Hand-over after the visit to a maker of six-axis industrial robots

They need a joint reducer for the main axes: one closed gearbox that sits between a servo motor and the next arm, and carries that arm without any other bearing. They build robots on a line and want 8,000 a year.

What it must do:
- Ratio 81. Output 784 N m at 15 r/min, and 3,920 N m for a moment in an emergency stop.
- The motor gives 15 N m continuously at that speed. It has its own brake and encoder.
- The arm presses toward the motor with up to 7,840 N and tilts the output with 1,900 N m, or twice that for a moment.
- Lost motion at the output: one arc minute at most.
- No more than 250 mm across and 110 mm long, including whatever goes on the motor shaft. No more than 15 kg.

What it meets:
- Robot casting on one side and motor flange on the other, each with a 190 H7 bore, held by 16 M8 screws evenly spaced on 206 mm.
- Arm: 160 H7 bore. It has 12 M8 screws on 144 mm, at 9 and 21 degrees to each side of three lines 120 degrees apart, and 6 M10 screws on 112 mm, at 10 degrees to each side of the same lines.
- Motor shaft: 19 mm, with a 6 mm key, on the joint's axis. A 35 mm shaft seal sits in the motor flange.

It works in any attitude and must not leak grease. Both of their flanges help to close the grease space. Cables pass outside the joint.

Their fitters put the motor on last, from behind, without seeing inside. Service staff must get a reducer out of its tight bore on site without hammering.

We are a gear and precision machining works. We have no profile grinders, so hardened gear teeth and internal grooves can't be ground to form here. Our fitters are used to gauging and sorting.

## Design

**What one arc minute and 3,920 N m ask for**

At 15 r/min and ratio 81 the motor turns at 1,215 r/min. With an assumed efficiency of 75%, it must give 784 / 81 / 0.75 = 12.9 N m.

Lost motion is the hard target. We can hob and harden gear teeth, but not grind them, so I take 0.04 mm off each tooth for distortion. That makes 0.08 mm of backlash in a mesh. The emergency torque is five times the rated one, so the last stage needs many contacts that share the load.

**Why the last stage has no gear teeth**

Two planetary stages would give the ratio. Inside a 190 mm pilot the last ring gear has a pitch radius of 85 mm at most, and 0.08 / 85 rad is 3.2 arc minutes from one mesh alone. That fails.

A cycloid disc rolling inside a ring of round pins avoids this. Pins can be ground and sorted, and many of them share the load at any time. A single cycloid stage of about 81 would need some 82 pins. Even at 85 mm radius their pitch is 6.5 mm, which leaves 0.5 mm of iron between 6 mm pins.

So I split the ratio. A 16-tooth input gear drives 32-tooth spur gears on cranks, and the cranks drive discs with 39 lobes inside 40 fixed pins. With the carrier as output, the ratio is 1 + 32/16 × 40 = 81. The spur backlash now sits ahead of a 40 to 1 reduction: 0.08 / 28 rad is 9.8 arc minutes at the crank, but a quarter of one at the output.

**Three cranks between the arm's screws**

The arm's screws stand in three groups, with open sectors between them. The cranks go there, on a radius of 42 mm, and the posts that join the carrier's two halves stand below the screws. The tooth sum of 48 divides by three, so all three spur gears mesh in the same position and are identical. Cables pass outside, so the input gear can fill the centre.

**Two discs, half a turn apart**

One disc would push the carrier sideways with about 784 / 0.0585 = 13.4 kN, turning round with the cranks. Two discs on opposed eccentrics cancel this and leave only a couple.

The pins stand on a radius of 76.5 mm and the eccentricity is 1.5 mm. Some 16 pins touch a disc clear of its undercut roots, and the mean square of their levers is 0.46 of the longest one's. Loaded in proportion to its lever, the worst pin takes about 392 / (16 × 0.46 × 0.0585) = 910 N at rated torque and 4.6 kN in an emergency. It is pushed up to 52 degrees off the radius, so the half-open groove backs only 4.5 mm of its width. That gives 4,600 / (4.5 × 10.9) = 94 MPa, which ductile iron bears: even its softest grade yields only at 220 MPa.

The discs are 16MnCr5, forged, carburised and ground. Their lobes are convex and open to a wheel, which runs out in undercut roots. We have no profile grinder, so who grinds this contour, and on what machine, must be settled before release. The lobes stand a quarter pitch off the crank bores, so one disc turned over serves as the second.

The housing's grooves can't be ground. They are drilled, trued and reamed in the solid, then opened. The 100Cr6 pins are sorted in steps of 0.001 mm, and each groove gets the pin that its gauged size calls for.

**Carrying the arm**

Two angular contact bearings, 140 × 175 × 16, stand on either side of the pins, with centres 38 mm apart. Back to back, their 40 degree contact lines meet the axis 38 + 158 × tan 40° = 171 mm apart. The momentary 3,800 N m then loads each with 22 kN, against 44 kN static. Face to face the distance is only 95 mm and the load 40 kN, which leaves almost nothing. The outer rings also keep the pins in, and the inner rings guide the discs.

**A carrier in two halves**

The discs must go on between two bearings, so the carrier divides. The output half is forged with its three posts, and the rear plate closes it. Both are 42CrMo4, quenched and tempered. They are pinned together before their seats are ground, so they stay a matched pair.

Six M10 screws at 74 N m give about 37 kN each. Friction holds 6 × 37 × 0.12 × 0.051 = 1.36 kN m. The rear plate passes half the torque: 392 N m rated, so nothing slips, and 1,960 N m in an emergency. The remaining 600 N m puts 5 kN on each of three 8 mm taper pins, or about 95 MPa. One pin stands 2 mm further out, so the halves join one way only.

**Cranks and first stage**

Each crank runs in two 30203 taper roller bearings, and each eccentric carries a caged roller set without rings. That saves room, but eccentrics and disc bores must be hard and ground. A graded shim behind each rear cup sets the crank's preload from outside. A graded spacer does the same for the main bearings.

The spur gears sit on ten-tooth splines between circlips. At rated load a tooth carries 12.9 / (3 × 0.014) = 307 N, which is light for module 1.75 and 8 mm of width. Cranks and gears are turned from 16MnCr5 bar and carburised.

The input gear slides on to the motor's keyed shaft, and an M6 draw screw with a coupling nut holds it there. Its 35 mm seal track is larger than its 32.55 mm tips, so the seal passes over the teeth.

**Housing, seals and getting it out again**

The housing is a sand-cast ring, as the volume pays for a pattern. Pilots of 190 mm lie on both sides of a 15 mm flange. With 16 M8 screws of class 10.9, at 23 kN each, friction holds 16 × 23 × 0.12 × 0.103 = 4.5 kN m, above the emergency torque. Four M8 jacking threads between the screw holes push the unit out of its bore.

A 160 × 180 × 10 lip seal closes the gap between housing and carrier. The arm's flange covers the open gear pockets and needs a seal of its own there. An O-ring in the rear pilot seals against the motor flange. There are no cables or hoses in the unit.

**Order of assembly**

- The carrier stands posts up. Its retaining rings, crank cups and main bearing go in, then the warmed housing.
- Cranks, roller sets, discs, washers and cones are built aside with the cranks' timing holes all pointing the same way, and lowered over the posts.
- The pins slide into their grooves. The rear plate follows with its spacer and bearing, then the taper pins and screws.
- The rear cups are pressed on while the cranks are turned, until the drag shows the preload. Shims and rings lock them.
- The spur gears, lip seal and O-ring follow.
- The customer fits the input gear last, with the motor, turning it a little until it slips into mesh.

The taper pins have puller threads, so the carrier can be opened for repair.

**Check against the brief**

- Ratio 81: met.
- 784 N m at 15 r/min: the stresses are moderate, but the life of the crank bearings and roller sets is to be tested.
- 3,920 N m: missed on paper. Each crank bearing takes 3,920 / (3 × 0.042) / 2 = 15.6 kN. The discs' opposed side pushes, 1,960 / 0.0585 / 3 = 11.2 kN on each eccentric, add about 11.2 × 11 / 30 = 4 kN. The sum of 20 kN exceeds a 30203's static rating of about 18.6 kN, and the roller sets have no reserve at 15.6 + 11.2 = 27 kN. These are the weakest places in the load path: they need wider bearings and longer rollers, for which 13 mm of length is free, and then a test. The arm's own screw pattern would have no margin either with class 10.9: at 23 kN for each M8 and 37 kN for each M10, friction would hold 12 × 23 × 0.12 × 0.072 + 6 × 37 × 0.12 × 0.056 = 3.88 kN m. That falls just short, so our fitting instructions must call for class 12.9 in the arm, tightened to 43 N m for M8 and 86 N m for M10: at 27 kN for each M8 and 43 kN for each M10 they hold 12 × 27 × 0.12 × 0.072 + 6 × 43 × 0.12 × 0.056 = 4.5 kN m.
- Motor torque: 12.9 of 15 N m if the efficiency is 75%; to be tested.
- Thrust of 7,840 N: met. It goes from the carrier's shoulder through the front bearing into the housing, and counts there as 0.26 × 7.84 = 2 kN. With 22 kN from tilting that makes 24 of 44 kN static.
- Tilting moment: the main bearings have a factor of two under tilting alone. Tilting and emergency torque together are to be tested, in the bearings and in the post joint. The joint must be worked out first, as the rear bearing's 22 kN shears it too.
- Lost motion: to be tested. Free play is estimated at 0.75 arc minutes (pins 0.26, rollers 0.18, spur teeth 0.24, splines 0.07), so wind-up, which has still to be worked out, may use only 0.25. There is hardly any reserve.
- Size: met, 222 of 250 mm across and 97 of 110 mm long with the input gear.
- Mass: met, about 13.5 of 15 kg.
- Robot and arm interfaces, blind fitting and removal: met. The 190 and 160 mm h7 pilots and the screw patterns match. The rear pilot enters the motor flange 13 mm before the end, and the teeth meet only at 10 mm. Four jacking threads free the unit.
- Motor shaft: the 19 mm bore and the keyway fit. How the draw screw's coupling nut grips the shaft's end is still to be agreed with the customer.
- Grease tightness in any attitude: to be tested with the customer's flanges on. The arm's seal must be agreed first: outside the gear pockets only 1.6 mm of flat face is left for it.
- 8,000 a year: dies and patterns suit it, but the grinding of the discs is still to be settled, and the hours for gauging and sorting are not costed.

I accept two trade-offs. Pins, shims and spacers must be picked for each unit. The carrier's halves can't be exchanged singly. One hazard stays open: the reducer can be driven backwards, so the arm hangs on the motor's brake. Until the motor is fitted, and whenever it is taken off for service, nothing would hold the arm, and it could fall on the people under it: it must be propped or slung both times. The fitting and service instructions that we deliver with each reducer must say so ahead of the steps for fitting the arm and for taking the motor off, and the robot's own manual must repeat it. We must also ask the customer for a lock or prop on the arm.

design.py (build123d, millimetres) builds the pieces and their assembly, and ends with product, the parts list, where each made piece names the folder of its shop programs. Its other words: bodies: what moves as one, the first standing still; joins: how the copies of a body hold; joints: a tree, each at 0 in the pose drawn; flexible: thin and springy; loops: pins that close a linkage; couples: gears, screws, belts and cables; order: each copy with the way it comes from, and how far; show: about six seconds of the product at work; stands: false if it is held, hung or bolted down; mounted: what a wall, door or bench holds; hosted: borne by the machine named in part_of; part_of: the larger machine; yearly: how many are made in a year; spec: the ratings, loads, sizes and flows of such a product.

FILE: design.py
"""Two-stage cycloidal (RV) robot joint reducer, size 80E: 784 N m, ratio 81."""
import math

from build123d import *

# Heights named _Z are measured from the rear face of the unit.

# Ratio
INPUT_TEETH = 16
SPUR_TEETH = 32
PINS = 40
LOBES = PINS - 1
RATIO = 1 + SPUR_TEETH / INPUT_TEETH * PINS
RATED_TORQUE, PEAK_TORQUE = 784, 3920  # N m: at 15 r/min, and for a moment in an emergency stop
THRUST = 7840  # N on the output face
EFFICIENCY = 0.75
CRANKS = 3
ECCENTRICITY = 1.5
EDGE = 0.5  # chamfer on machined edges
LEAD_IN = 1  # chamfer on pilots and bearing seats
BEARING_PRESS = 0.02  # m5 on the carrier and n6 on the cranks, in the bearings' inner rings
SEAT_PRESS = 0.03  # N7 in the housing, round the outer rings
CUP_PRESS = 0.02  # P6 in the carrier: never loose, and light enough to press a cup on to its preload
# Free play at the output is 0.75 arc minutes, of 1 allowed: pins 0.26, rollers 0.18, spur teeth 0.24, splines 0.07.
# Sizes named _GRADES are the least, the most and the step of a part that is picked by gauging; the usual grade is drawn.

# Spur stage
MODULE = 1.75
PRESSURE_ANGLE = 20
SHIFT = 0.3  # plus on the input gear, minus on the spur gears
BACKLASH = 0.04  # off each tooth, as the teeth are hobbed and hardened but not ground
CRANK_R = MODULE * (INPUT_TEETH + SPUR_TEETH) / 2

# Cycloid stage
PIN_R = 76.5  # radius of the pin circle
PIN_D = 6
PIN_ZONE_Z = (24, 46)
PIN_END_PLAY = 0.1  # at each end
PIN_L = PIN_ZONE_Z[1] - PIN_ZONE_Z[0] - 2 * PIN_END_PLAY
PIN_CHAMFER = 0.4
PIN_PLAY = 0.002  # off the pin's diameter, and all the play at a working flank: the lobes are ground to the true curve
PIN_GRADES = (5.99, 6.01, 0.001)  # each pin is picked for its groove, which is reamed where a gear factory grinds it
TIP_RELIEF, RELIEF_FADE = 0.01, 8  # room for grease and warmth, fading as this power of the cosine of the flank's slope
ROOT_R, FLANK_RUN = 2.7, 0.5  # each flank runs out straight into an undercut root, which clears the pins and the grinding wheel
LOBE_PHASE = 90 / LOBES  # a quarter pitch off the crank bores: the second disc is the first turned over
PIN_PHASE = LOBE_PHASE * LOBES / PINS
MID_Z = sum(PIN_ZONE_Z) / 2
ECCENTRIC_W = (PIN_ZONE_Z[1] - PIN_ZONE_Z[0]) / 2
DISC_W = ECCENTRIC_W - 0.1
DISC_HOLE_D = 40
WINDOW_GAP = ECCENTRICITY + 0.5  # round each post

# Main bearings, angular contact
MAIN_BORE, MAIN_OD, MAIN_W = 140, 175, 16
MAIN_OUTER_W = 14
MAIN_SEAT_D, HOUSING_SEAT_D = MAIN_BORE + BEARING_PRESS, MAIN_OD - SEAT_PRESS
MAIN_PITCH_D, BALL_D, BALLS = 158, 10, 38
MAIN_INNER_LAND_D = (149, 156)  # at the thin end and at the back
MAIN_OUTER_LAND_D = (155.5, 167)  # at the back, where it keeps the pins in, and at the thin end
CAGE_T, CAGE_W, CAGE_LEAN = 2, 11, 35
SPACER_ID, SPACER_OD, SPACER_T = MAIN_BORE + 0.3, 150, 1.8
SPACER_GRADES = (1.65, 1.95, 0.01)  # sets the main bearings' preload

# Lip seal
SEAL_OD, SEAL_W = 180, 10
SEAL_GRIP, LIP_GRIP = 0.15, 0.3  # a side: the rubber case in its bore, the lip on the carrier
SEAL_RECESS_D, SEAL_RECESS_DEPTH = (168, 174), 0.4  # a ring of shallow pockets in its back
SEAL_RIBS, SEAL_RIB_W, SEAL_RIB_PHASE = 30, 1.2, 2

# Housing
FLANGE_D, FLANGE_Z = 222, (21, 36)
FLANGE_LINE_Z, FLANGE_LINE_W, FLANGE_LINE_DEPTH = 31, 0.8, 0.4
PILOT_D, PILOT_TOP_Z = 190, 47  # h7, both sides of the flange
FLANGE_BLEND_R = 0.5  # where the flange meets the front pilot
BODY_D, RIM_Z = 189.5, 72
HOUSING_END_Z = 8
HOUSING_TURN = -0.6
SEAL_Z = RIM_Z - SEAL_W
PIN_ZONE_D = 154
BOLT_PCD, BOLTS, BOLT_HOLE_D = 206, 16, 9  # M8 clearance holes, ISO 273 medium
JACKS, JACK_D, JACK_PHASE = 4, 8, -180 / BOLTS  # M8 jacking threads
ORING_ID, ORING_CORD = 185, 3  # a 180 x 3 ring stretched into its groove; the user's 190 H7 bore squeezes it by a sixth
ORING_Z, ORING_GROOVE_W = 15, 4

# Carrier: its two halves are a matched pair, pinned together before their seats are ground
LENGTH = 84
OUTPUT_D = 160  # h7 pilot, and the seal's running face
SHOULDER_Z = PIN_ZONE_Z[1] + MAIN_W
WASHER_ID, WASHER_OD, WASHER_T = 18.2, 32, 1
POST_Z = (PIN_ZONE_Z[0] - WASHER_T, PIN_ZONE_Z[1] + WASHER_T)
POCKET_D, POCKET_DEPTH, FACE_CHAMFER = 70, 18, 0.7
LEDGE_D, LEDGE_DEPTH = 62, 8
CUSP_D = 52
CENTRE_D = 38
POST_ANGLE = 180 / CRANKS
OUTPUT_HOLES = (  # thread, pitch circle, angles from a post, depth of thread and of drilling
    (8, 144, (-21, -9, 9, 21), 12, 17),
    (10, 112, (-10, 10), 16, 22),
)
POST_CORNER_R = 10
SCREW_R, SCREW_ANGLE = 51, 17  # two screws in each post
SCREW_D, SCREW_L, SCREW_HOLE_D = 10, 30, 11
SCREW_THREAD_DEPTH, SCREW_DRILL_DEPTH = 21, 26
DOWEL_R, DOWEL_ODD = 39, 2  # one dowel stands further out, so that the halves go together one way only
DOWEL_D, DOWEL_L, DOWEL_TAPER = 8, 28, 1 / 50  # ISO 8736 taper pin, by its small end
DOWEL_PRESS = 0.01  # driven half a millimetre past hand tight
DOWEL_TIP_Z = POST_Z[0] + 12
DOWEL_THREAD, DOWEL_THREAD_DEPTH, DOWEL_BORE_DEPTH = 5, 8, 12  # for the puller
DOWEL_DRILL_D, DOWEL_HOLE_DEPTH, DOWEL_DRILL_DEPTH = 7.7, 15, 17  # in the posts
PITCH = {5: 0.8, 6: 1, 8: 1.25, 10: 1.5}  # ISO metric coarse
DRILL_POINT = 140

# Rear plate
PLATE_D = 150
PLATE_SHOULDER_Z = PIN_ZONE_Z[0] - MAIN_W - SPACER_T
HEAD_POCKET_DEPTH = 11

# Crank bearings: taper roller bearing 30203 behind a DIN 472 ring
TAPER_BORE, TAPER_OD, TAPER_T = 17, 40, 13.25
TAPER_CONE_W, TAPER_CUP_W, TAPER_CORNER = 12, 11, 1
TAPER_ROLLER_D, TAPER_ROLLERS = 5.4, 14
TAPER_ANGLE, TAPER_LEAN, TAPER_APEX, TAPER_REACH = 13.134, 11.054, -66.056, 74.325  # the rollers' cones and their common apex
CUP_SEAT_D = TAPER_OD - CUP_PRESS
CUP_Z = (POST_Z[0] - TAPER_T, POST_Z[1] + TAPER_T)
RING_T, RING_GROOVE_D, RING_GROOVE_W = 1.75, 42.5, 1.85
SHIM_ID, SHIM_OD, SHIM_T = 32, TAPER_OD - 0.2, 1.5  # between each rear cup and its ring
SHIM_GRADES = (1, 1.8, 0.01)  # sets the crank's preload from outside, once the carrier is closed
RING_SEAT_Z = (CUP_Z[0] - SHIM_T - RING_T, CUP_Z[1] + RING_T)  # the grooves' outer flanks, which take the preload
RING_B, RING_LUG, RING_GAP, RING_HOLE_D = 3.9, 5.8, 7, 2.5

# Eccentric roller sets
ECCENTRIC_D, ROLLER_D, ROLLER_L, ROLLERS = 26, 5, 9, 16
ROLLER_PLAY = 0.002  # kept by the class of rollers that is picked for each bore
DISC_BORE_D = ECCENTRIC_D + 2 * ROLLER_D + ROLLER_PLAY
ROLLER_CAGE_D, ROLLER_CAGE_W = (28, 34), ECCENTRIC_W - 0.2

# Spur gear
GEAR_Z, GEAR_W = 68, 8
GEAR_TIP_D = MODULE * (SPUR_TEETH + 2 - 2 * SHIFT)
RECESS_D, RECESS_DEPTH = 25, 1.5  # with a 45 degree wall; the same on the underside
GEAR_HOLE_PCD, GEAR_HOLE_D, PULLER_D = 32, 5, 6  # two plain holes, two M6 puller threads

# Crankshaft
CRANK_Z = (10.5, 77.5)
JOURNAL_D, JOURNAL_TOP_Z = TAPER_BORE + BEARING_PRESS, POST_Z[1] + TAPER_CONE_W + EDGE  # it carries the whole cone
SHOULDER_R, NECK_R = 0.5, 1  # fillets
RELIEF_D, RELIEF_W = 21.5, 1  # round-bottomed run-out for the wheel between the eccentrics
SPLINE_D, SPLINE_TEETH, SPLINE_MODULE, SPLINE_SHIFT = 15, 10, 1.25, 0.8  # stub teeth
SPLINE_PLAY = 0.005  # a snug fit, gear and crank matched by size
SPLINE_HUB_D = (12, SPLINE_D + 0.1)  # the gear's bore before broaching, and the bottom of its grooves
SPLINE_FOOT_Z, NECK_D, NECK_Z = 67.3, 11.3, 63.3  # the spline is shaped into a short relief at its root diameter
TIMING_R, TIMING_D, TIMING_DEPTH = 5.5, 2, 1.5  # a hole in the rear end marks the master tooth, from which both eccentrics are cut
CENTRE_HOLE_D, CENTRE_PILOT_D, CENTRE_DEPTH = 4.25, 2, 4.5  # DIN 332 A2
CLIP_T, CLIP_GROOVE_D, CLIP_GROOVE_W = 1, 14.3, 1.1  # DIN 471 15 x 1
CLIP_B, CLIP_LUG, CLIP_LUG_W, CLIP_GAP, CLIP_HOLE_D = 2.2, 3.6, 3.4, 3.3, 1.7
CLIP_Z = (GEAR_Z + RECESS_DEPTH - CLIP_T, GEAR_Z + GEAR_W - RECESS_DEPTH)
CLIP_GROOVE_Z = (CLIP_Z[0] + CLIP_T - CLIP_GROOVE_W, CLIP_Z[1])
GEAR_TURN = 360 / SPLINE_TEETH  # every gear's puller holes stand one spline tooth ahead of the upper eccentric

# Input gear: packed loose, it goes in with the user's motor and is drawn in mesh
INPUT_Z = (-13, 78)
INPUT_D, INPUT_NECK_D = 34, 24
TRACK_D, TRACK_Z = 35, (3, 5)  # h8, for a DIN 3760 seal that passes over the pinion, and the lead-in for its lip
INPUT_TIP_D = MODULE * (INPUT_TEETH + 2 + 2 * SHIFT)
INPUT_TEETH_Z, INPUT_CONE_Z = 65, (46, 52)  # the neck between them lets the hob run out
MOTOR_D, MOTOR_DEPTH = 19, 30  # H7, for a 19 mm servo motor shaft
KEY_W, KEY_DEPTH = 6, 2.8  # DIN 6885
KEY_RELIEF_D, KEY_RELIEF_W = 25, 5
DRAW_HOLE_D, DRAW_BORE_D, DRAW_BORE_DEPTH = 6.6, 11, 51  # for the M6 draw screw and its coupling nut
DRAW_HEAD_D, DRAW_HEAD_DEPTH = 11.5, 3  # its ISO 4762 head and sealing washer stay 2 below the output face
INPUT_TURN = -GEAR_TURN * SPUR_TEETH / INPUT_TEETH

UP = (Align.CENTER, Align.CENTER, Align.MIN)
DOWN = (Align.CENTER, Align.CENTER, Align.MAX)


def polar(radius, angle):
    return radius * math.cos(math.radians(angle)), radius * math.sin(math.radians(angle))


def around(radius, count, phase=0):
    return [polar(radius, phase + 360 * k / count) for k in range(count)]


def by_posts(radius, angles):
    return [polar(radius, post + angle) for post in POST_ANGLES for angle in angles]


POST_ANGLES = [POST_ANGLE + 360 * k / CRANKS for k in range(CRANKS)]
CRANK_XY = around(CRANK_R, CRANKS)
PIN_XY = around(PIN_R, PINS, PIN_PHASE)
GROOVE_XY = around(PIN_R, PINS, PIN_PHASE - HOUSING_TURN)
BOLT_XY = around(BOLT_PCD / 2, BOLTS)
JACK_XY = around(BOLT_PCD / 2, JACKS, JACK_PHASE)
SCREW_XY = by_posts(SCREW_R, (-SCREW_ANGLE, SCREW_ANGLE))
DOWEL_XY = [polar(DOWEL_R + DOWEL_ODD * (post == 180), post) for post in POST_ANGLES]
PULLER_XY = around(GEAR_HOLE_PCD / 2, 2)
GEAR_HOLE_XY = around(GEAR_HOLE_PCD / 2, 2, 90)


def section(*corners):
    """Half section for a revolve, from corners (diameter, z) or (diameter, z, chamfer)."""
    points = [Vector(corner[0] / 2, corner[1]) for corner in corners]
    outline = []
    for k, (corner, point) in enumerate(zip(corners, points)):
        beside = (points[k - 1], points[(k + 1) % len(points)])
        outline += [point + (other - point).normalized() * corner[2] for other in beside] if len(corner) > 2 else [point]
    with BuildSketch(Plane.XZ) as sketch:
        with BuildLine():
            Polyline(*outline, close=True)
        make_face()
    return sketch.sketch


def through_hole(d, length, top=EDGE, bottom=EDGE, end_d=None):
    """A hole from z = 0 down through length, with chamfered mouths; end_d tapers it."""
    end_d = end_d or d
    mouth = [(d + 2 * top, 0), (d, -top)] if top else [(d, 0)]
    foot = [(end_d, bottom - length), (end_d + 2 * bottom, -length)] if bottom else [(end_d, -length)]
    with BuildPart() as hole:
        revolve(section((0, 0), *mouth, *foot, (0, -length)), Axis.Z)
    return hole.part


def blind_hole(d, depth, drill_d, drill_depth, end_d=None):
    """A tapped or tapered hole from z = 0 down, with its chamfer and the drilled end beyond it."""
    with BuildPart() as hole:
        revolve(section((0, 0), (d + 2 * EDGE, 0), (d, -EDGE), (end_d or d, -depth), (drill_d, -depth), (drill_d, -drill_depth), (0, -drill_depth - drill_point(drill_d))), Axis.Z)
    return hole.part


def drill_point(d):
    return d / 2 / math.tan(math.radians(DRILL_POINT / 2))


def tap_drill(d):
    return round(d - PITCH[d] + 0.01, 1)


def dowel_bore(z):
    """Diameter of the taper hole that runs through the rear plate into a post."""
    return DOWEL_D - DOWEL_PRESS + (DOWEL_TIP_Z - z) * DOWEL_TAPER


def at_height(places, z):
    return [(x, y, z) for x, y in places]


def flank(module, teeth, shift, tip_d, thinner):
    """One flank of an involute tooth on +x, as (radius, angle) from root to tip."""
    alpha = math.radians(PRESSURE_ANGLE)
    base, root = module * teeth / 2 * math.cos(alpha), module * (teeth / 2 - 1.25 + shift)
    half = (math.pi / 2 + 2 * shift * math.tan(alpha) - thinner / module) / teeth + math.tan(alpha) - alpha
    first, last = (math.sqrt(max(r / base, 1) ** 2 - 1) for r in (root, tip_d / 2))
    rolls = [math.sqrt(first**2 + (last**2 - first**2) * k / 6) for k in range(7)]
    return root, [(base * math.hypot(1, t), math.degrees(half - t + math.atan(t))) for t in rolls]


def gear_outline(module, teeth, shift, tip_d, thinner=0, phase=0):
    root, side = flank(module, teeth, shift, tip_d, thinner)
    foot, pitch = side[0][1], 360 / teeth
    with BuildSketch() as sketch:
        with BuildLine():
            for middle in (phase + pitch * k for k in range(teeth)):
                for hand in (-1, 1):
                    Spline(*[polar(r, middle + hand * a) for r, a in side])
                    if side[0][0] - root > 0.001:
                        Line(polar(root, middle + hand * foot), polar(side[0][0], middle + hand * foot))
                ThreePointArc(*[polar(tip_d / 2, middle + hand * side[-1][1]) for hand in (-1, 0, 1)])
                ThreePointArc(*[polar(root, middle + a) for a in (foot, pitch / 2, pitch - foot)])
        make_face()
    return sketch.sketch


def lobe_point(lobe, stock=0):
    """Point and tangent of the disc's cycloid; whole numbers are roots, halves are tips."""
    t = 2 * math.pi * lobe / LOBES
    a, b = t + math.radians(LOBE_PHASE), PINS * t + math.radians(LOBE_PHASE)
    x, y = PIN_R * math.cos(a) - ECCENTRICITY * math.cos(b), PIN_R * math.sin(a) - ECCENTRICITY * math.sin(b)
    dx, dy = ECCENTRICITY * PINS * math.sin(b) - PIN_R * math.sin(a), PIN_R * math.cos(a) - ECCENTRICITY * PINS * math.cos(b)
    size = math.hypot(dx, dy)
    level = (dy * math.cos(a) - dx * math.sin(a)) / size  # 1 at a tip, least where the flank has most lever
    offset = PIN_D / 2 + TIP_RELIEF * level**RELIEF_FADE - stock
    return (x - offset * dy / size, y + offset * dx / size), (dx / size, dy / size)


LOBE_STEPS = (0.1, 0.13, 0.17, 0.22, 0.28, 0.35, 0.42, 0.5)  # from a flank's steepest place to the tip, closer where it bends most


def flank_foot(root, side):
    """Where the straight run-out of the flank on one side of a root ends."""
    point, tangent = lobe_point(root + side * LOBE_STEPS[0])
    return Vector(point) - Vector(tangent) * side * FLANK_RUN


def disc_outline():
    steps = [*LOBE_STEPS, *(1 - s for s in LOBE_STEPS[-2::-1])]
    with BuildSketch() as sketch:
        with BuildLine():
            for lobe in range(LOBES):
                points, tangents = zip(*[lobe_point(lobe + s) for s in steps])
                RadiusArc(flank_foot(lobe, -1), flank_foot(lobe, 1), ROOT_R)
                Line(flank_foot(lobe, 1), points[0])
                Spline(*points, tangents=tangents)
                Line(points[-1], flank_foot(lobe + 1, -1))
        make_face()
    return sketch.sketch


def post_corners(angle, grow=0):
    """A post, or the window or pocket grown round it: the six points, anticlockwise, at which its lines and arcs meet."""
    r = POST_CORNER_R + grow
    nose, screw = Vector(DOWEL_R, 0), Vector(polar(SCREW_R, SCREW_ANGLE))
    out = (screw - nose).normalized().rotate(Axis.Z, 90) * r
    half = [Vector(polar(SCREW_R + r, SCREW_ANGLE)), screw + out, nose + out]
    points = [*half, *(Vector(p.X, -p.Y) for p in half[::-1])]
    return [tuple(p.rotate(Axis.Z, angle))[:2] for p in points]


def post_outlines(grow=0):
    r = POST_CORNER_R + grow
    with BuildSketch() as sketch:
        for angle in POST_ANGLES:
            a, b, c, d, e, f = post_corners(angle, grow)
            with BuildLine():
                RadiusArc(a, b, -r)
                Line(b, c)
                RadiusArc(c, d, -r)
                Line(d, e)
                RadiusArc(e, f, -r)
                RadiusArc(f, a, -(SCREW_R + r))
            make_face()
    return sketch.sketch


def make_pin_housing():
    line, groove = FLANGE_LINE_W / 2, ORING_GROOVE_W / 2
    step = (PILOT_D - BODY_D) / 2
    body = section(
        (HOUSING_SEAT_D, HOUSING_END_Z, EDGE), (PILOT_D, HOUSING_END_Z, LEAD_IN),
        (PILOT_D, ORING_Z - groove), (ORING_ID, ORING_Z - groove), (ORING_ID, ORING_Z + groove), (PILOT_D, ORING_Z + groove),
        (PILOT_D, FLANGE_Z[0]), (FLANGE_D, FLANGE_Z[0], EDGE),
        (FLANGE_D, FLANGE_LINE_Z - line), (FLANGE_D - 2 * FLANGE_LINE_DEPTH, FLANGE_LINE_Z - line),
        (FLANGE_D - 2 * FLANGE_LINE_DEPTH, FLANGE_LINE_Z + line), (FLANGE_D, FLANGE_LINE_Z + line),
        (FLANGE_D, FLANGE_Z[1], EDGE), (PILOT_D, FLANGE_Z[1]), (PILOT_D, PILOT_TOP_Z), (BODY_D, PILOT_TOP_Z + step),
        (BODY_D, RIM_Z, EDGE), (SEAL_OD, RIM_Z, EDGE), (SEAL_OD, SEAL_Z), (HOUSING_SEAT_D, SEAL_Z, EDGE),
        (HOUSING_SEAT_D, PIN_ZONE_Z[1]), (PIN_ZONE_D, PIN_ZONE_Z[1]), (PIN_ZONE_D, PIN_ZONE_Z[0]), (HOUSING_SEAT_D, PIN_ZONE_Z[0]))
    bolt_hole = through_hole(BOLT_HOLE_D, FLANGE_Z[1] - FLANGE_Z[0])
    jack_hole = through_hole(JACK_D, FLANGE_Z[1] - FLANGE_Z[0])
    with BuildPart() as housing:
        revolve(body, Axis.Z)
        fillet(circles(housing, PILOT_D, FLANGE_Z[1:]), FLANGE_BLEND_R)
        with Locations(*at_height(GROOVE_XY, MID_Z)):
            Cylinder(PIN_D / 2, 2 * ECCENTRIC_W, mode=Mode.SUBTRACT)
        with Locations(*at_height(BOLT_XY, FLANGE_Z[1])):
            add(bolt_hole, mode=Mode.SUBTRACT)
        with Locations(*at_height(JACK_XY, FLANGE_Z[1])):
            add(jack_hole, mode=Mode.SUBTRACT)
    return housing.part


def make_output_carrier():
    floor = LENGTH - POCKET_DEPTH
    body = section(
        (CENTRE_D, POST_Z[1]), (MAIN_SEAT_D, POST_Z[1], LEAD_IN), (MAIN_SEAT_D, SHOULDER_Z), (OUTPUT_D, SHOULDER_Z, EDGE),
        (OUTPUT_D, LENGTH, FACE_CHAMFER), (LEDGE_D, LENGTH), (LEDGE_D, LENGTH - LEDGE_DEPTH), (CUSP_D, LENGTH - LEDGE_DEPTH),
        (CUSP_D, floor), (CENTRE_D, floor, LEAD_IN))
    posts = post_outlines()
    pocket = through_hole(POCKET_D, POCKET_DEPTH, FACE_CHAMFER, 0)
    crank_bore = through_hole(CUP_SEAT_D, floor - POST_Z[1], top=0)
    output_holes = [(blind_hole(d, depth, tap_drill(d), drilled), by_posts(pcd / 2, angles)) for d, pcd, angles, depth, drilled in OUTPUT_HOLES]
    screw_hole = blind_hole(SCREW_D, SCREW_THREAD_DEPTH, tap_drill(SCREW_D), SCREW_DRILL_DEPTH)
    dowel_hole = blind_hole(dowel_bore(POST_Z[0] + EDGE), DOWEL_HOLE_DEPTH, DOWEL_DRILL_D, DOWEL_DRILL_DEPTH, dowel_bore(POST_Z[0] + DOWEL_HOLE_DEPTH))
    with BuildPart() as carrier:
        revolve(body, Axis.Z)
        extrude(Pos(0, 0, POST_Z[0]) * posts, POST_Z[1] - POST_Z[0], dir=(0, 0, 1))
        with Locations(*at_height(CRANK_XY, LENGTH)):
            add(pocket, mode=Mode.SUBTRACT)
        with Locations(*at_height(CRANK_XY, floor)):
            add(crank_bore, mode=Mode.SUBTRACT)
        with Locations(*at_height(CRANK_XY, RING_SEAT_Z[1])):
            Cylinder(RING_GROOVE_D / 2, RING_GROOVE_W, align=DOWN, mode=Mode.SUBTRACT)
        for hole, places in output_holes:
            with Locations(*at_height(places, LENGTH)):
                add(hole, mode=Mode.SUBTRACT)
        for hole, places in ((screw_hole, SCREW_XY), (dowel_hole, DOWEL_XY)):
            with Locations(*at_height(places, POST_Z[0])):
                add(hole, rotation=(180, 0, 0), mode=Mode.SUBTRACT)
    return carrier.part


def make_rear_plate():
    top = POST_Z[0]
    body = section((CENTRE_D, 0, LEAD_IN), (PLATE_D, 0, LEAD_IN), (PLATE_D, PLATE_SHOULDER_Z), (MAIN_SEAT_D, PLATE_SHOULDER_Z),
                   (MAIN_SEAT_D, top, LEAD_IN), (CENTRE_D, top, EDGE))
    pockets = post_outlines(WINDOW_GAP)
    crank_bore = through_hole(CUP_SEAT_D, top)
    dowel_hole = through_hole(dowel_bore(top - EDGE), top - HEAD_POCKET_DEPTH, end_d=dowel_bore(HEAD_POCKET_DEPTH + EDGE))
    with BuildPart() as plate:
        revolve(body, Axis.Z)
        extrude(pockets, HEAD_POCKET_DEPTH, dir=(0, 0, 1), mode=Mode.SUBTRACT)
        with Locations(*at_height(CRANK_XY, top)):
            add(crank_bore, mode=Mode.SUBTRACT)
        with Locations(*at_height(CRANK_XY, RING_SEAT_Z[0])):
            Cylinder(RING_GROOVE_D / 2, RING_GROOVE_W, align=UP, mode=Mode.SUBTRACT)
        with Locations(*SCREW_XY):
            Cylinder(SCREW_HOLE_D / 2, top, align=UP, mode=Mode.SUBTRACT)
        with Locations(*at_height(DOWEL_XY, top)):
            add(dowel_hole, mode=Mode.SUBTRACT)
    return plate.part


def make_cycloid_disc():
    outline, windows = disc_outline(), post_outlines(WINDOW_GAP)
    crank_bore, centre_hole = through_hole(DISC_BORE_D, DISC_W), through_hole(DISC_HOLE_D, DISC_W)
    with BuildPart() as disc:
        extrude(outline, DISC_W / 2, both=True)
        extrude(windows, DISC_W / 2, both=True, mode=Mode.SUBTRACT)
        with Locations((0, 0, DISC_W / 2)):
            add(centre_hole, mode=Mode.SUBTRACT)
            with Locations(*CRANK_XY):
                add(crank_bore, mode=Mode.SUBTRACT)
    return disc.part


def make_ring_pin():
    body = section((0, 0), (PIN_D - PIN_PLAY, 0, PIN_CHAMFER), (PIN_D - PIN_PLAY, PIN_L, PIN_CHAMFER), (0, PIN_L))
    with BuildPart() as pin:
        revolve(body, Axis.Z)
    return pin.part


def centre_hole_corners(end, way):
    """A 60 degree centre hole in the shaft's end, from the axis to its mouth; way points into the shaft."""
    cone = (CENTRE_HOLE_D - CENTRE_PILOT_D) / 2 / math.tan(math.radians(30))
    point = CENTRE_PILOT_D / 2 / math.tan(math.radians(59))
    return [(0, end + way * (CENTRE_DEPTH + point)), (CENTRE_PILOT_D, end + way * CENTRE_DEPTH), (CENTRE_PILOT_D, end + way * cone), (CENTRE_HOLE_D, end)]


def circles(part, d, heights):
    """The round edges of one diameter that lie at these heights."""
    return [edge for edge in part.edges().filter_by(GeomType.CIRCLE) if abs(2 * edge.radius - d) < 0.001 and any(abs(edge.arc_center.Z - z) < 0.001 for z in heights)]


def make_crankshaft():
    grooves = [corner for z in CLIP_GROOVE_Z for corner in ((SPLINE_D, z), (CLIP_GROOVE_D, z), (CLIP_GROOVE_D, z + CLIP_GROOVE_W), (SPLINE_D, z + CLIP_GROOVE_W))]
    body = section(
        *centre_hole_corners(CRANK_Z[0], 1), (JOURNAL_D, CRANK_Z[0], EDGE), (JOURNAL_D, JOURNAL_TOP_Z),
        (NECK_D, NECK_Z), (NECK_D, SPLINE_FOOT_Z), (SPLINE_D, SPLINE_FOOT_Z), *grooves, (SPLINE_D, CRANK_Z[1]), *centre_hole_corners(CRANK_Z[1], -1)[::-1])
    eccentric = section((0, 0), (ECCENTRIC_D, 0), (ECCENTRIC_D, ECCENTRIC_W, EDGE), (0, ECCENTRIC_W))
    spline = gear_outline(SPLINE_MODULE, SPLINE_TEETH, SPLINE_SHIFT, SPLINE_D + 0.2, SPLINE_PLAY)
    timing_hole = section((0, 0), (TIMING_D, 0), (TIMING_D, TIMING_DEPTH), (0, TIMING_DEPTH + TIMING_D / 2 / math.tan(math.radians(59))))
    with BuildPart() as mark:
        revolve(timing_hole, Axis.Z)
    with BuildPart() as cam:
        revolve(eccentric, Axis.Z)
    with BuildPart() as crank:
        revolve(body, Axis.Z)
        with Locations(Location((ECCENTRICITY, 0, MID_Z)), Location((-ECCENTRICITY, 0, MID_Z), (180, 0, 0))):
            add(cam.part)
        fillet(circles(crank, JOURNAL_D, PIN_ZONE_Z), SHOULDER_R)
        fillet(circles(crank, NECK_D, (NECK_Z, SPLINE_FOOT_Z)), NECK_R)
        with BuildSketch(Plane.XZ):
            with Locations((RELIEF_D / 2, MID_Z)):
                SlotOverall(ECCENTRIC_D / 2, RELIEF_W, align=(Align.MIN, Align.CENTER))
        revolve(axis=Axis.Z, mode=Mode.SUBTRACT)
        with BuildSketch(Plane.XY.offset(SPLINE_FOOT_Z - NECK_R)):
            Circle(SPLINE_D)
            add(spline, mode=Mode.SUBTRACT)
        extrude(amount=CRANK_Z[1] - SPLINE_FOOT_Z + NECK_R, mode=Mode.SUBTRACT)
        with Locations((TIMING_R, 0, CRANK_Z[0])):
            add(mark.part, mode=Mode.SUBTRACT)
    return crank.part


def spline_hub_outline():
    teeth = gear_outline(SPLINE_MODULE, SPLINE_TEETH, SPLINE_SHIFT, SPLINE_HUB_D[1])
    with BuildSketch() as sketch:
        add(teeth)
        Circle(SPLINE_HUB_D[0] / 2)
    return sketch.sketch


def make_spur_gear():
    teeth, hub = gear_outline(MODULE, SPUR_TEETH, -SHIFT, GEAR_TIP_D, BACKLASH, 180 / SPUR_TEETH), spline_hub_outline()
    puller_hole = through_hole(PULLER_D, GEAR_W, top=0.2, bottom=0)
    with BuildPart() as gear:
        extrude(teeth, GEAR_W, dir=(0, 0, 1))
        extrude(hub, GEAR_W, dir=(0, 0, 1), mode=Mode.SUBTRACT)
        with Locations(Location((0, 0, GEAR_W)), Rot(180, 0, 0)):
            Cone(RECESS_D / 2 - RECESS_DEPTH, RECESS_D / 2, RECESS_DEPTH, align=DOWN, mode=Mode.SUBTRACT)
        with Locations(*GEAR_HOLE_XY):
            Cylinder(GEAR_HOLE_D / 2, GEAR_W, align=UP, mode=Mode.SUBTRACT)
        with Locations(*at_height(PULLER_XY, GEAR_W)):
            add(puller_hole, mode=Mode.SUBTRACT)
    return gear.part


def make_input_gear():
    rear, front = INPUT_Z
    floor, seat, head = rear + MOTOR_DEPTH, rear + DRAW_BORE_DEPTH, front - DRAW_HEAD_DEPTH
    body = section(
        (MOTOR_D, rear, EDGE), (TRACK_D, rear, LEAD_IN), (TRACK_D, TRACK_Z[0]), (INPUT_D, TRACK_Z[1]), (INPUT_D, INPUT_CONE_Z[0]), (INPUT_NECK_D, INPUT_CONE_Z[1]),
        (INPUT_NECK_D, INPUT_TEETH_Z), (INPUT_TIP_D, INPUT_TEETH_Z), (INPUT_TIP_D, front, LEAD_IN), (DRAW_HEAD_D, front, EDGE),
        (DRAW_HEAD_D, head), (DRAW_HOLE_D, head), (DRAW_HOLE_D, seat), (DRAW_BORE_D, seat), (DRAW_BORE_D, floor), (KEY_RELIEF_D, floor),
        (KEY_RELIEF_D, floor - KEY_RELIEF_W), (MOTOR_D, floor - KEY_RELIEF_W))
    teeth = gear_outline(MODULE, INPUT_TEETH, SHIFT, INPUT_TIP_D + 0.2, BACKLASH)
    with BuildPart() as gear:
        revolve(body, Axis.Z)
        with BuildSketch(Plane.XY.offset(INPUT_TEETH_Z)):
            Circle(INPUT_TIP_D)
            add(teeth, mode=Mode.SUBTRACT)
        extrude(amount=front - INPUT_TEETH_Z, mode=Mode.SUBTRACT)
        with Locations((0, 0, rear)):
            Box(MOTOR_D / 2 + KEY_DEPTH, KEY_W, MOTOR_DEPTH - KEY_RELIEF_W, align=(Align.MIN, Align.CENTER, Align.MIN), mode=Mode.SUBTRACT)
    return gear.part


def flat_ring(inside, outside, thickness):
    with BuildPart() as ring:
        with BuildSketch():
            Circle(outside / 2)
            Circle(inside / 2, mode=Mode.SUBTRACT)
        extrude(amount=thickness)
    return ring.part


def make_crank_washer():
    return flat_ring(WASHER_ID, WASHER_OD, WASHER_T)


def make_crank_shim():
    return flat_ring(SHIM_ID, SHIM_OD, SHIM_T)


def make_preload_spacer():
    return flat_ring(SPACER_ID, SPACER_OD, SPACER_T)


# Bought parts


def main_ring(outline):
    """A ring of the main bearing; the side toward the pins lies on z = 0."""
    with BuildPart() as ring:
        revolve(outline, Axis.Z)
        with Locations((0, 0, MAIN_W / 2)):
            Torus(MAIN_PITCH_D / 2, BALL_D / 2 + 0.02, mode=Mode.SUBTRACT)
    return ring.part


def make_main_outer_ring():
    back, thin = MAIN_OUTER_LAND_D
    return main_ring(section((back, 0), (MAIN_OD, 0, EDGE), (MAIN_OD, MAIN_OUTER_W, EDGE), (thin, MAIN_OUTER_W), (thin, MAIN_W / 2), (back, MAIN_W / 2)))


def make_main_inner_ring():
    thin, back = MAIN_INNER_LAND_D
    return main_ring(section((MAIN_BORE, 0, EDGE), (thin, 0, LEAD_IN), (thin, MAIN_W / 2), (back, MAIN_W / 2), (back, MAIN_W), (MAIN_BORE, MAIN_W, EDGE)))


def make_main_balls():
    with BuildPart() as balls:
        with BuildSketch(Plane.XZ):  # the cage leans with the line of contact
            with Locations((MAIN_PITCH_D / 2, MAIN_W / 2)):
                Rectangle(CAGE_T, CAGE_W, rotation=-CAGE_LEAN)
        revolve(axis=Axis.Z)
        with Locations(*at_height(around(MAIN_PITCH_D / 2, BALLS, 180 / BALLS), MAIN_W / 2)):
            Sphere(BALL_D / 2)
    return balls.part


def make_taper_cup():
    slope = 2 * math.tan(math.radians(TAPER_ANGLE))
    body = section((0.08 - TAPER_APEX * slope, 0), (TAPER_OD, 0, TAPER_CORNER / 2), (TAPER_OD, TAPER_CUP_W), (0.08 + (TAPER_CUP_W - TAPER_APEX) * slope, TAPER_CUP_W))
    with BuildPart() as cup:
        revolve(body, Axis.Z)
    return cup.part


def make_taper_cone():
    half = math.radians(TAPER_ANGLE - TAPER_LEAN)  # the roller's own taper
    slope = 2 * math.tan(math.radians(TAPER_LEAN) - half)
    long, front = 0.68 * TAPER_CONE_W, TAPER_T - TAPER_CONE_W
    low, high = TAPER_T - 0.87 * TAPER_CONE_W, TAPER_T - 0.19 * TAPER_CONE_W  # the raceway lies between two ribs
    small, large = (low - TAPER_APEX) * slope + 0.1, (high - TAPER_APEX) * slope + 0.1
    small_rib, large_rib = small + 0.24 * TAPER_ROLLER_D, large + 0.7 * TAPER_ROLLER_D
    ring = section((TAPER_BORE, front), (small_rib, front), (small_rib, low), (small, low), (large, high), (large_rib, high), (large_rib, TAPER_T), (TAPER_BORE, TAPER_T, TAPER_CORNER / 2))
    cage, cage_w = (TAPER_BORE + TAPER_OD) / 4 + 0.2 * TAPER_ROLLER_D, 0.82 * TAPER_CONE_W
    flare, wall = cage_w / 2 * math.tan(math.radians(TAPER_LEAN)), 0.12 * TAPER_ROLLER_D
    with BuildPart() as cone:
        with Locations((0, 0, (low + high) / 2)):
            Cone(cage - flare, cage + flare, cage_w)
            Cone(cage - flare - wall, cage + flare - wall, cage_w, mode=Mode.SUBTRACT)
        with Locations(*[Rot(0, 0, 360 * k / TAPER_ROLLERS) * Pos(0, 0, TAPER_APEX) * Rot(0, TAPER_LEAN, 0) * Pos(0, 0, TAPER_REACH) for k in range(TAPER_ROLLERS)]):
            Cone((TAPER_REACH - long / 2) * math.tan(half), (TAPER_REACH + long / 2) * math.tan(half), long)
        revolve(ring, Axis.Z)
    return cone.part


def make_roller_set():
    with BuildPart() as rollers:
        Cylinder(ROLLER_CAGE_D[1] / 2, ROLLER_CAGE_W)
        Cylinder(ROLLER_CAGE_D[0] / 2, ROLLER_CAGE_W, mode=Mode.SUBTRACT)
        Cylinder(ROLLER_CAGE_D[1] / 2 - 1, ROLLER_L, mode=Mode.SUBTRACT)
        with PolarLocations((ECCENTRIC_D + ROLLER_D) / 2, ROLLERS):
            Cylinder(ROLLER_D / 2, ROLLER_L)
    return rollers.part


def make_retaining_ring():
    outer = RING_GROOVE_D / 2
    reach, across = outer - RING_LUG + RING_HOLE_D, RING_GAP / 2 + RING_HOLE_D
    turn = math.asin(across / reach)
    with BuildPart() as ring:
        with BuildSketch() as flat:
            Circle(outer + RING_B)
            with Locations((0, -0.2 * RING_B)):
                Circle(outer - 0.8 * RING_B, mode=Mode.SUBTRACT)  # it thins toward its lugs
            with Locations(Rot(0, 0, math.degrees(turn))):
                with Locations((-RING_GAP / 4, -outer)):
                    Rectangle(2 * RING_HOLE_D + RING_GAP / 2, 2 * RING_LUG)
            mirror(about=Plane.YZ)
            Circle(outer, mode=Mode.INTERSECT)
            Rectangle(RING_GAP, 2 * outer, align=(Align.CENTER, Align.MAX), mode=Mode.SUBTRACT)
            fillet(flat.vertices(), 0.2 * RING_B)
            with Locations(*[(side * across, -reach * math.cos(turn)) for side in (-1, 1)]):
                Circle(RING_HOLE_D / 2, mode=Mode.SUBTRACT)
        extrude(amount=RING_T)
    return ring.part


def make_circlip():
    inner, across = CLIP_GROOVE_D / 2, (CLIP_GAP + CLIP_LUG_W) / 2
    down = math.sqrt((inner + CLIP_LUG - CLIP_HOLE_D) ** 2 - across**2)
    with BuildPart() as clip:
        with BuildSketch() as flat:
            with Locations((0, 0.2 * CLIP_B)):
                Circle(inner + 0.8 * CLIP_B)  # it thins toward its lugs
            with Locations((-across, -0.6 * inner), (across, -0.6 * inner)):
                Rectangle(CLIP_LUG_W, inner + CLIP_LUG, align=(Align.CENTER, Align.MAX))
            Circle(inner + CLIP_LUG, mode=Mode.INTERSECT)
            Circle(inner, mode=Mode.SUBTRACT)
            Rectangle(CLIP_GAP, inner + 2 * CLIP_LUG, align=(Align.CENTER, Align.MAX), mode=Mode.SUBTRACT)
            fillet(flat.vertices(), 0.15 * CLIP_B)
            with Locations((-across, -down), (across, -down)):
                Circle(CLIP_HOLE_D / 2, mode=Mode.SUBTRACT)
        extrude(amount=CLIP_T)
    return clip.part


def make_lip_seal():
    # corners as (out from the shaft, up from the open side); the lip faces the grease
    case = (SEAL_OD - OUTPUT_D) / 2 + SEAL_GRIP
    corners = [(2, 10), (9.4, 10), (case, 9.2), (case, 0.8), (9.4, 0), (7.8, 0), (7.6, 7.6), (3, 7.6), (2.4, 6), (2.8, 4.4), (2.8, 2.4),
               (3.4, 2), (3.4, 1.2), (2.8, 0.6), (2, 0.6), (-LIP_GRIP, 2.6), (-LIP_GRIP, 3), (1.2, 7), (0, 8.4), (0, 8.8), (1.6, 8.6)]
    body = section(*[(OUTPUT_D + 2 * out, up) for out, up in corners])
    with BuildPart() as seal:
        revolve(body, Axis.Z)
        with Locations((0, 0, 3.4)):
            Torus(OUTPUT_D / 2 + 3.3, 0.8)  # garter spring
        with BuildSketch(Plane.XY.offset(SEAL_W)):
            Circle(SEAL_RECESS_D[1] / 2)
            Circle(SEAL_RECESS_D[0] / 2, mode=Mode.SUBTRACT)
            with PolarLocations(sum(SEAL_RECESS_D) / 4, SEAL_RIBS, SEAL_RIB_PHASE):
                Rectangle(SEAL_W, SEAL_RIB_W, mode=Mode.SUBTRACT)
        extrude(amount=-SEAL_RECESS_DEPTH, mode=Mode.SUBTRACT)
    return seal.part


def make_o_ring():
    with BuildPart() as ring:
        Torus((ORING_ID + ORING_CORD) / 2, ORING_CORD / 2)
    return ring.part


def make_carrier_screw():
    head_d, key = 16, 8  # ISO 4762 M10
    body = section((0, -SCREW_L), (SCREW_D, -SCREW_L, 0.6), (SCREW_D, 0), (head_d, 0), (head_d, SCREW_D, 1), (0, SCREW_D))
    with BuildPart() as screw:
        revolve(body, Axis.Z)
        with BuildSketch(Plane.XY.offset(SCREW_D)):
            RegularPolygon(key / 2, 6, major_radius=False)
        extrude(amount=-5.5, mode=Mode.SUBTRACT)
    return screw.part


def make_dowel():
    body = section((0, 0), (DOWEL_D, 0, EDGE), (DOWEL_D + DOWEL_L * DOWEL_TAPER, DOWEL_L, EDGE), (0, DOWEL_L))
    puller_hole = blind_hole(DOWEL_THREAD, DOWEL_THREAD_DEPTH, tap_drill(DOWEL_THREAD), DOWEL_BORE_DEPTH)
    with BuildPart() as dowel:
        revolve(body, Axis.Z)
        with Locations((0, 0, DOWEL_L)):
            add(puller_hole, mode=Mode.SUBTRACT)
    return dowel.part


LIFT = -INPUT_Z[0]  # the input gear's end is the lowest point
SIDES = (1, -1)  # output side, motor side


def place(xy=(0, 0), z=0, turn=0, flipped=False):
    return Pos(*xy, LIFT + z) * Rot(0, 0, turn) * Rot(180 * flipped, 0, 0)

if __name__ == "__main__":
    pin, disc, crank, gear, washer = make_ring_pin(), make_cycloid_disc(), make_crankshaft(), make_spur_gear(), make_crank_washer()
    outer_ring, inner_ring, balls = make_main_outer_ring(), make_main_inner_ring(), make_main_balls()
    cup, cone, rollers, shim = make_taper_cup(), make_taper_cone(), make_roller_set(), make_crank_shim()
    ring, clip, screw, dowel = make_retaining_ring(), make_circlip(), make_carrier_screw(), make_dowel()
    main_places = [place(z=MID_Z + side * ECCENTRIC_W, flipped=side < 0) for side in SIDES]
    taper_places = [place(xy, z, flipped=z > MID_Z) for z in CUP_Z[::-1] for xy in CRANK_XY]
    assembly = Compound(children=[
        place(turn=HOUSING_TURN) * make_pin_housing(),  # Pin housing-1
        place() * make_output_carrier(),  # Output carrier-1
        place() * make_rear_plate(),  # Rear plate-1
        *[place((side * ECCENTRICITY, 0), MID_Z + side * ECCENTRIC_W / 2, flipped=side < 0) * disc for side in SIDES],  # Cycloid disc
        *[place(xy, PIN_ZONE_Z[0] + PIN_END_PLAY) * pin for xy in PIN_XY],  # Ring pin
        *[place(xy) * crank for xy in CRANK_XY],  # Crankshaft
        *[place(xy, GEAR_Z, GEAR_TURN) * gear for xy in CRANK_XY],  # Spur gear
        place(turn=INPUT_TURN) * make_input_gear(),  # Input gear-1
        *[place(xy, z) * washer for z in (PIN_ZONE_Z[1], POST_Z[0]) for xy in CRANK_XY],  # Crank washer
        *[place(xy, CUP_Z[0] - SHIM_T) * shim for xy in CRANK_XY],  # Crank shim
        place(z=PLATE_SHOULDER_Z) * make_preload_spacer(),  # Preload spacer-1
        *[at * outer_ring for at in main_places],  # Main bearing outer ring
        *[at * inner_ring for at in main_places],  # Main bearing inner ring
        *[at * balls for at in main_places],  # Main bearing balls
        *[at * cup for at in taper_places],  # Crank bearing cup
        *[at * cone for at in taper_places],  # Crank bearing cone
        *[place((x + side * ECCENTRICITY, y), MID_Z + side * ECCENTRIC_W / 2) * rollers for side in SIDES for x, y in CRANK_XY],  # Eccentric roller bearing
        *[place(xy, z, 90 + 360 * k / CRANKS) * ring for z in (CUP_Z[1], RING_SEAT_Z[0]) for k, xy in enumerate(CRANK_XY)],  # Retaining ring
        *[place(xy, z, 180) * clip for z in CLIP_Z[::-1] for xy in CRANK_XY],  # Gear circlip
        *[place(xy, HEAD_POCKET_DEPTH, flipped=True) * screw for xy in SCREW_XY],  # Carrier screw
        *[place(xy, DOWEL_TIP_Z, flipped=True) * dowel for xy in DOWEL_XY],  # Dowel
        place(z=SEAL_Z) * make_lip_seal(),  # Lip seal-1
        place(z=ORING_Z) * make_o_ring(),  # O-ring-1
    ])


def copies(name, *numbers):
    return [f"{name}-{n}" for n in numbers]


def point(xy=(0, 0), z=0):
    return [*xy, LIFT + z]


def put(names, side, travel):
    return {"put": names, "from": [0, 0, side], "travel": travel}


def main_bearing(n):
    return [f"Main bearing {part}-{n}" for part in ("outer ring", "inner ring", "balls")]


FRONT, REAR = (1, 2, 3), (4, 5, 6)  # copy numbers on the three cranks
Z = [0, 0, 1]
# Main bearings and roller sets are special sizes that bearing makers supply for such reducers
MAIN_BEARING = {"bought": "angular contact ball bearing 140 x 175 x 16, 40 deg, 44 kN static", "material": "bearing steel 100Cr6", "finish": "ground steel"}
CRANK_BEARING = {"bought": "taper roller bearing 30203, 17 x 40 x 13.25", "material": "bearing steel 100Cr6", "finish": "ground steel"}
CASE_STEEL = "case-hardening steel 16MnCr5"

# The unit is purely mechanical: motor, brake, encoder and cables belong to the robot, and so do the input gear's key
# and sealed draw screw, and the two flanges that close the grease space.
product = {
    "name": "RV cycloidal joint reducer 80E, ratio 81",
    "yearly": 8000,
    "part_of": "industrial robot joint with its servo motor",
    "stands": False,
    "mounted": ["Pin housing-1"],
    "pieces": {
        "Pin housing": {"folder": "pin_housing", "material": "ductile iron", "finish": "bright steel"},
        "Output carrier": {"folder": "output_carrier", "material": "alloy steel 42CrMo4", "finish": "bright steel"},
        "Rear plate": {"folder": "rear_plate", "material": "alloy steel 42CrMo4", "finish": "bright steel"},
        "Cycloid disc": {"folder": "cycloid_disc", "material": CASE_STEEL, "finish": "ground steel"},
        "Ring pin": {"folder": "ring_pin", "material": "bearing steel 100Cr6", "finish": "ground steel"},
        "Crankshaft": {"folder": "crankshaft", "material": CASE_STEEL, "finish": "bright steel"},
        "Spur gear": {"folder": "spur_gear", "material": CASE_STEEL, "finish": "bright steel"},
        "Input gear": {"folder": "input_gear", "material": CASE_STEEL, "finish": "steel"},
        "Crank washer": {"folder": "crank_washer", "material": "spring steel", "finish": "ground steel"},
        "Crank shim": {"folder": "crank_shim", "material": "spring steel", "finish": "ground steel"},
        "Preload spacer": {"folder": "preload_spacer", "material": "spring steel", "finish": "ground steel"},
        "Main bearing outer ring": {**MAIN_BEARING, "grams": 310},
        "Main bearing inner ring": {**MAIN_BEARING, "grams": 290},
        "Main bearing balls": {**MAIN_BEARING, "material": "steel balls in a polyamide cage", "grams": 160},
        "Crank bearing cup": {**CRANK_BEARING, "grams": 25},
        "Crank bearing cone": {**CRANK_BEARING, "grams": 50},
        "Eccentric roller bearing": {"bought": "needle roller and cage bearing K 26 x 36 x 11, rollers sorted to 0.001", "material": "bearing steel 100Cr6", "finish": "ground steel", "grams": 28},
        "Retaining ring": {"bought": "bore circlip DIN 472 40 x 1.75, groove 42.5 x 1.85", "material": "spring steel", "finish": "blackened spring steel", "grams": 5, "flexible": True},
        "Gear circlip": {"bought": "shaft circlip DIN 471 15 x 1, groove 14.3 x 1.1", "material": "spring steel", "finish": "dark grey steel", "grams": 0.7, "flexible": True},
        "Carrier screw": {"bought": "ISO4762 M10x30", "finish": "blackened steel"},  # class 12.9, 74 N m, with threadlocker
        "Dowel": {"bought": "taper pin 8 x 28, 1:50, with M5 internal thread, ground steel, ISO 8736 A", "material": "steel C45", "finish": "ground steel", "grams": 10,
                  "threads": [{"male": False, "d": DOWEL_THREAD, "pitch": PITCH[DOWEL_THREAD], "from": [0, 0, DOWEL_L], "to": [0, 0, DOWEL_L - DOWEL_THREAD_DEPTH]}]},
        "Lip seal": {"bought": "rotary shaft seal 160 x 180 x 10, type AS, nbr", "material": "rubber NBR", "finish": "black rubber", "grams": 110},
        "O-ring": {"bought": "ORING 180x3", "material": "rubber NBR", "finish": "black rubber"},
    },
    "bodies": {
        "housing": ["Pin housing-1"],
        "carrier": ["Output carrier-1", "Rear plate-1", "Preload spacer-1", *copies("Main bearing inner ring", 1, 2), *copies("Main bearing balls", 1, 2),
                    *copies("Crank bearing cup", *FRONT, *REAR), *copies("Retaining ring", *FRONT, *REAR),
                    *copies("Crank shim", *FRONT), *copies("Carrier screw", *FRONT, *REAR), *copies("Dowel", *FRONT)],
        **{f"crank {n}": [f"Crankshaft-{n}", f"Spur gear-{n}",
                          *(f"{name}-{k}" for name in ("Crank washer", "Crank bearing cone", "Eccentric roller bearing", "Gear circlip") for k in (n, n + CRANKS))] for n in FRONT},
        "disc 1": ["Cycloid disc-1"],
        "disc 2": ["Cycloid disc-2"],
        "input": ["Input gear-1"],
    },
    "joins": [
        *[[f"Main bearing outer ring-{n}", "Pin housing-1", "press"] for n in (1, 2)],
        ["Main bearing inner ring-1", "Output carrier-1", "press"],
        ["Main bearing inner ring-2", "Rear plate-1", "press"],
        *[[f"Crank bearing cup-{n}", "Output carrier-1", "press"] for n in FRONT],
        *[[f"Crank bearing cup-{n}", "Rear plate-1", "press"] for n in REAR],
        *[[f"Crank bearing cone-{k}", f"Crankshaft-{n}", "press"] for n in FRONT for k in (n, n + CRANKS)],
        *[[f"Dowel-{n}", half, "press"] for n in FRONT for half in ("Output carrier-1", "Rear plate-1")],
        ["Lip seal-1", "Pin housing-1", "press"],
    ],
    "joints": [
        {"name": "output", "type": "hinge", "on": "housing", "moves": "carrier", "at": point(z=MID_Z), "axis": Z},
        {"name": "input", "type": "hinge", "on": "housing", "moves": "input", "at": point(z=GEAR_Z), "axis": Z, "hosted": True},
        *[{"name": f"crank {n}", "type": "hinge", "on": "carrier", "moves": f"crank {n}", "at": point(xy, MID_Z), "axis": Z} for n, xy in zip(FRONT, CRANK_XY)],
        *[{"name": f"disc {n}", "type": "hinge", "on": "crank 1", "moves": f"disc {n}", "at": point((CRANK_R + side * ECCENTRICITY, 0), MID_Z + side * ECCENTRIC_W / 2), "axis": Z}
          for n, side in enumerate(SIDES, 1)],
    ],
    "loops": [{"between": [f"disc {n}", f"crank {k}"], "at": point((x + side * ECCENTRICITY, y), MID_Z + side * ECCENTRIC_W / 2), "axis": Z}
              for n, side in enumerate(SIDES, 1) for k, (x, y) in enumerate(CRANK_XY[1:], 2)],
    "couples": [
        *[{"follows": f"crank {n}", "drive": "input", "ratio": -PINS / RATIO, "between": [f"Spur gear-{n}", "Input gear-1"]} for n in FRONT],
        {"follows": "output", "drive": "input", "ratio": 1 / RATIO, "between": ["Spur gear-1", "Input gear-1"]},
    ],
    "order": [
        {"put": ["Output carrier-1"]},
        put(copies("Retaining ring", *FRONT), 1, 30),
        put(copies("Crank bearing cup", *FRONT), -1, 45),
        put(main_bearing(1), -1, 45),
        put(["Pin housing-1"], -1, 55),  # warmed, so that it slips over the front outer ring
        {"group": "crank set", "steps": [
            {"put": copies("Crankshaft", *FRONT)},  # their timing holes all point the same way
            put(copies("Eccentric roller bearing", *FRONT), 1, 45),
            put(copies("Eccentric roller bearing", *REAR), -1, 30),
            put(["Cycloid disc-1"], 1, 45),
            put(["Cycloid disc-2"], -1, 30),
            put(copies("Crank washer", *FRONT), 1, 35),
            put(copies("Crank washer", *REAR), -1, 20),
            put(copies("Crank bearing cone", *FRONT), 1, 35),
            put(copies("Crank bearing cone", *REAR), -1, 20)]},
        put(["@crank set"], -1, 75),
        put(copies("Ring pin", *range(1, PINS + 1)), -1, 40),  # each of the grade that its gauged groove and the pair of discs call for
        # The carrier's own rear plate, with the spacer that the gauged bearings and shoulders call for
        {"group": "rear half", "steps": [{"put": ["Rear plate-1"]}, put(["Preload spacer-1"], 1, 20), put(main_bearing(2), 1, 20)]},
        put(["@rear half"], -1, 25),
        put(copies("Dowel", *FRONT), -1, 40),
        put(copies("Carrier screw", *FRONT, *REAR), -1, 45),
        put(copies("Crank bearing cup", *REAR), -1, 25),  # pressed on while the crank is turned, until its drag shows the preload
        put(copies("Crank shim", *FRONT), -1, 15),  # each to the gap gauged between cup and ring groove
        put(copies("Retaining ring", *REAR), -1, 15),
        put(copies("Gear circlip", *REAR), 1, 20),
        put(copies("Spur gear", *FRONT), 1, 20),
        put(copies("Gear circlip", *FRONT), 1, 15),
        put(["Lip seal-1"], 1, 25),
        put(["O-ring-1"], -1, 20),
        put(["Input gear-1"], -1, 80),
    ],
    "show": [{"move": {"input": 720}, "seconds": 2, "steady": True}, {"move": {"input": 180 * RATIO}, "seconds": 5}],
    "spec": {
        "size": [FLANGE_D, FLANGE_D, None],
        "grams": 13100 + 400,  # the unit, and an estimate for the input gear
        "loads": [{"joint": "output", "newton_metres": PEAK_TORQUE}, {"on": "Output carrier-1", "newtons": THRUST, "way": [0, 0, -1], "at": point(polar(-SCREW_R, 0), LENGTH)}],
        "work": [{"drive": "input", "by": "motor", "out": "output", "travel": 360 / RATIO, "newtons": 1000 * RATED_TORQUE, "rated": 1000 * RATED_TORQUE / RATIO / EFFICIENCY}],
        "mates": [["Pin housing-1", f"PCD {BOLT_PCD}"], *[["Output carrier-1", face] for d, pcd, *_ in OUTPUT_HOLES for face in (f"M{d}", f"PCD {pcd}")]],
    },
}
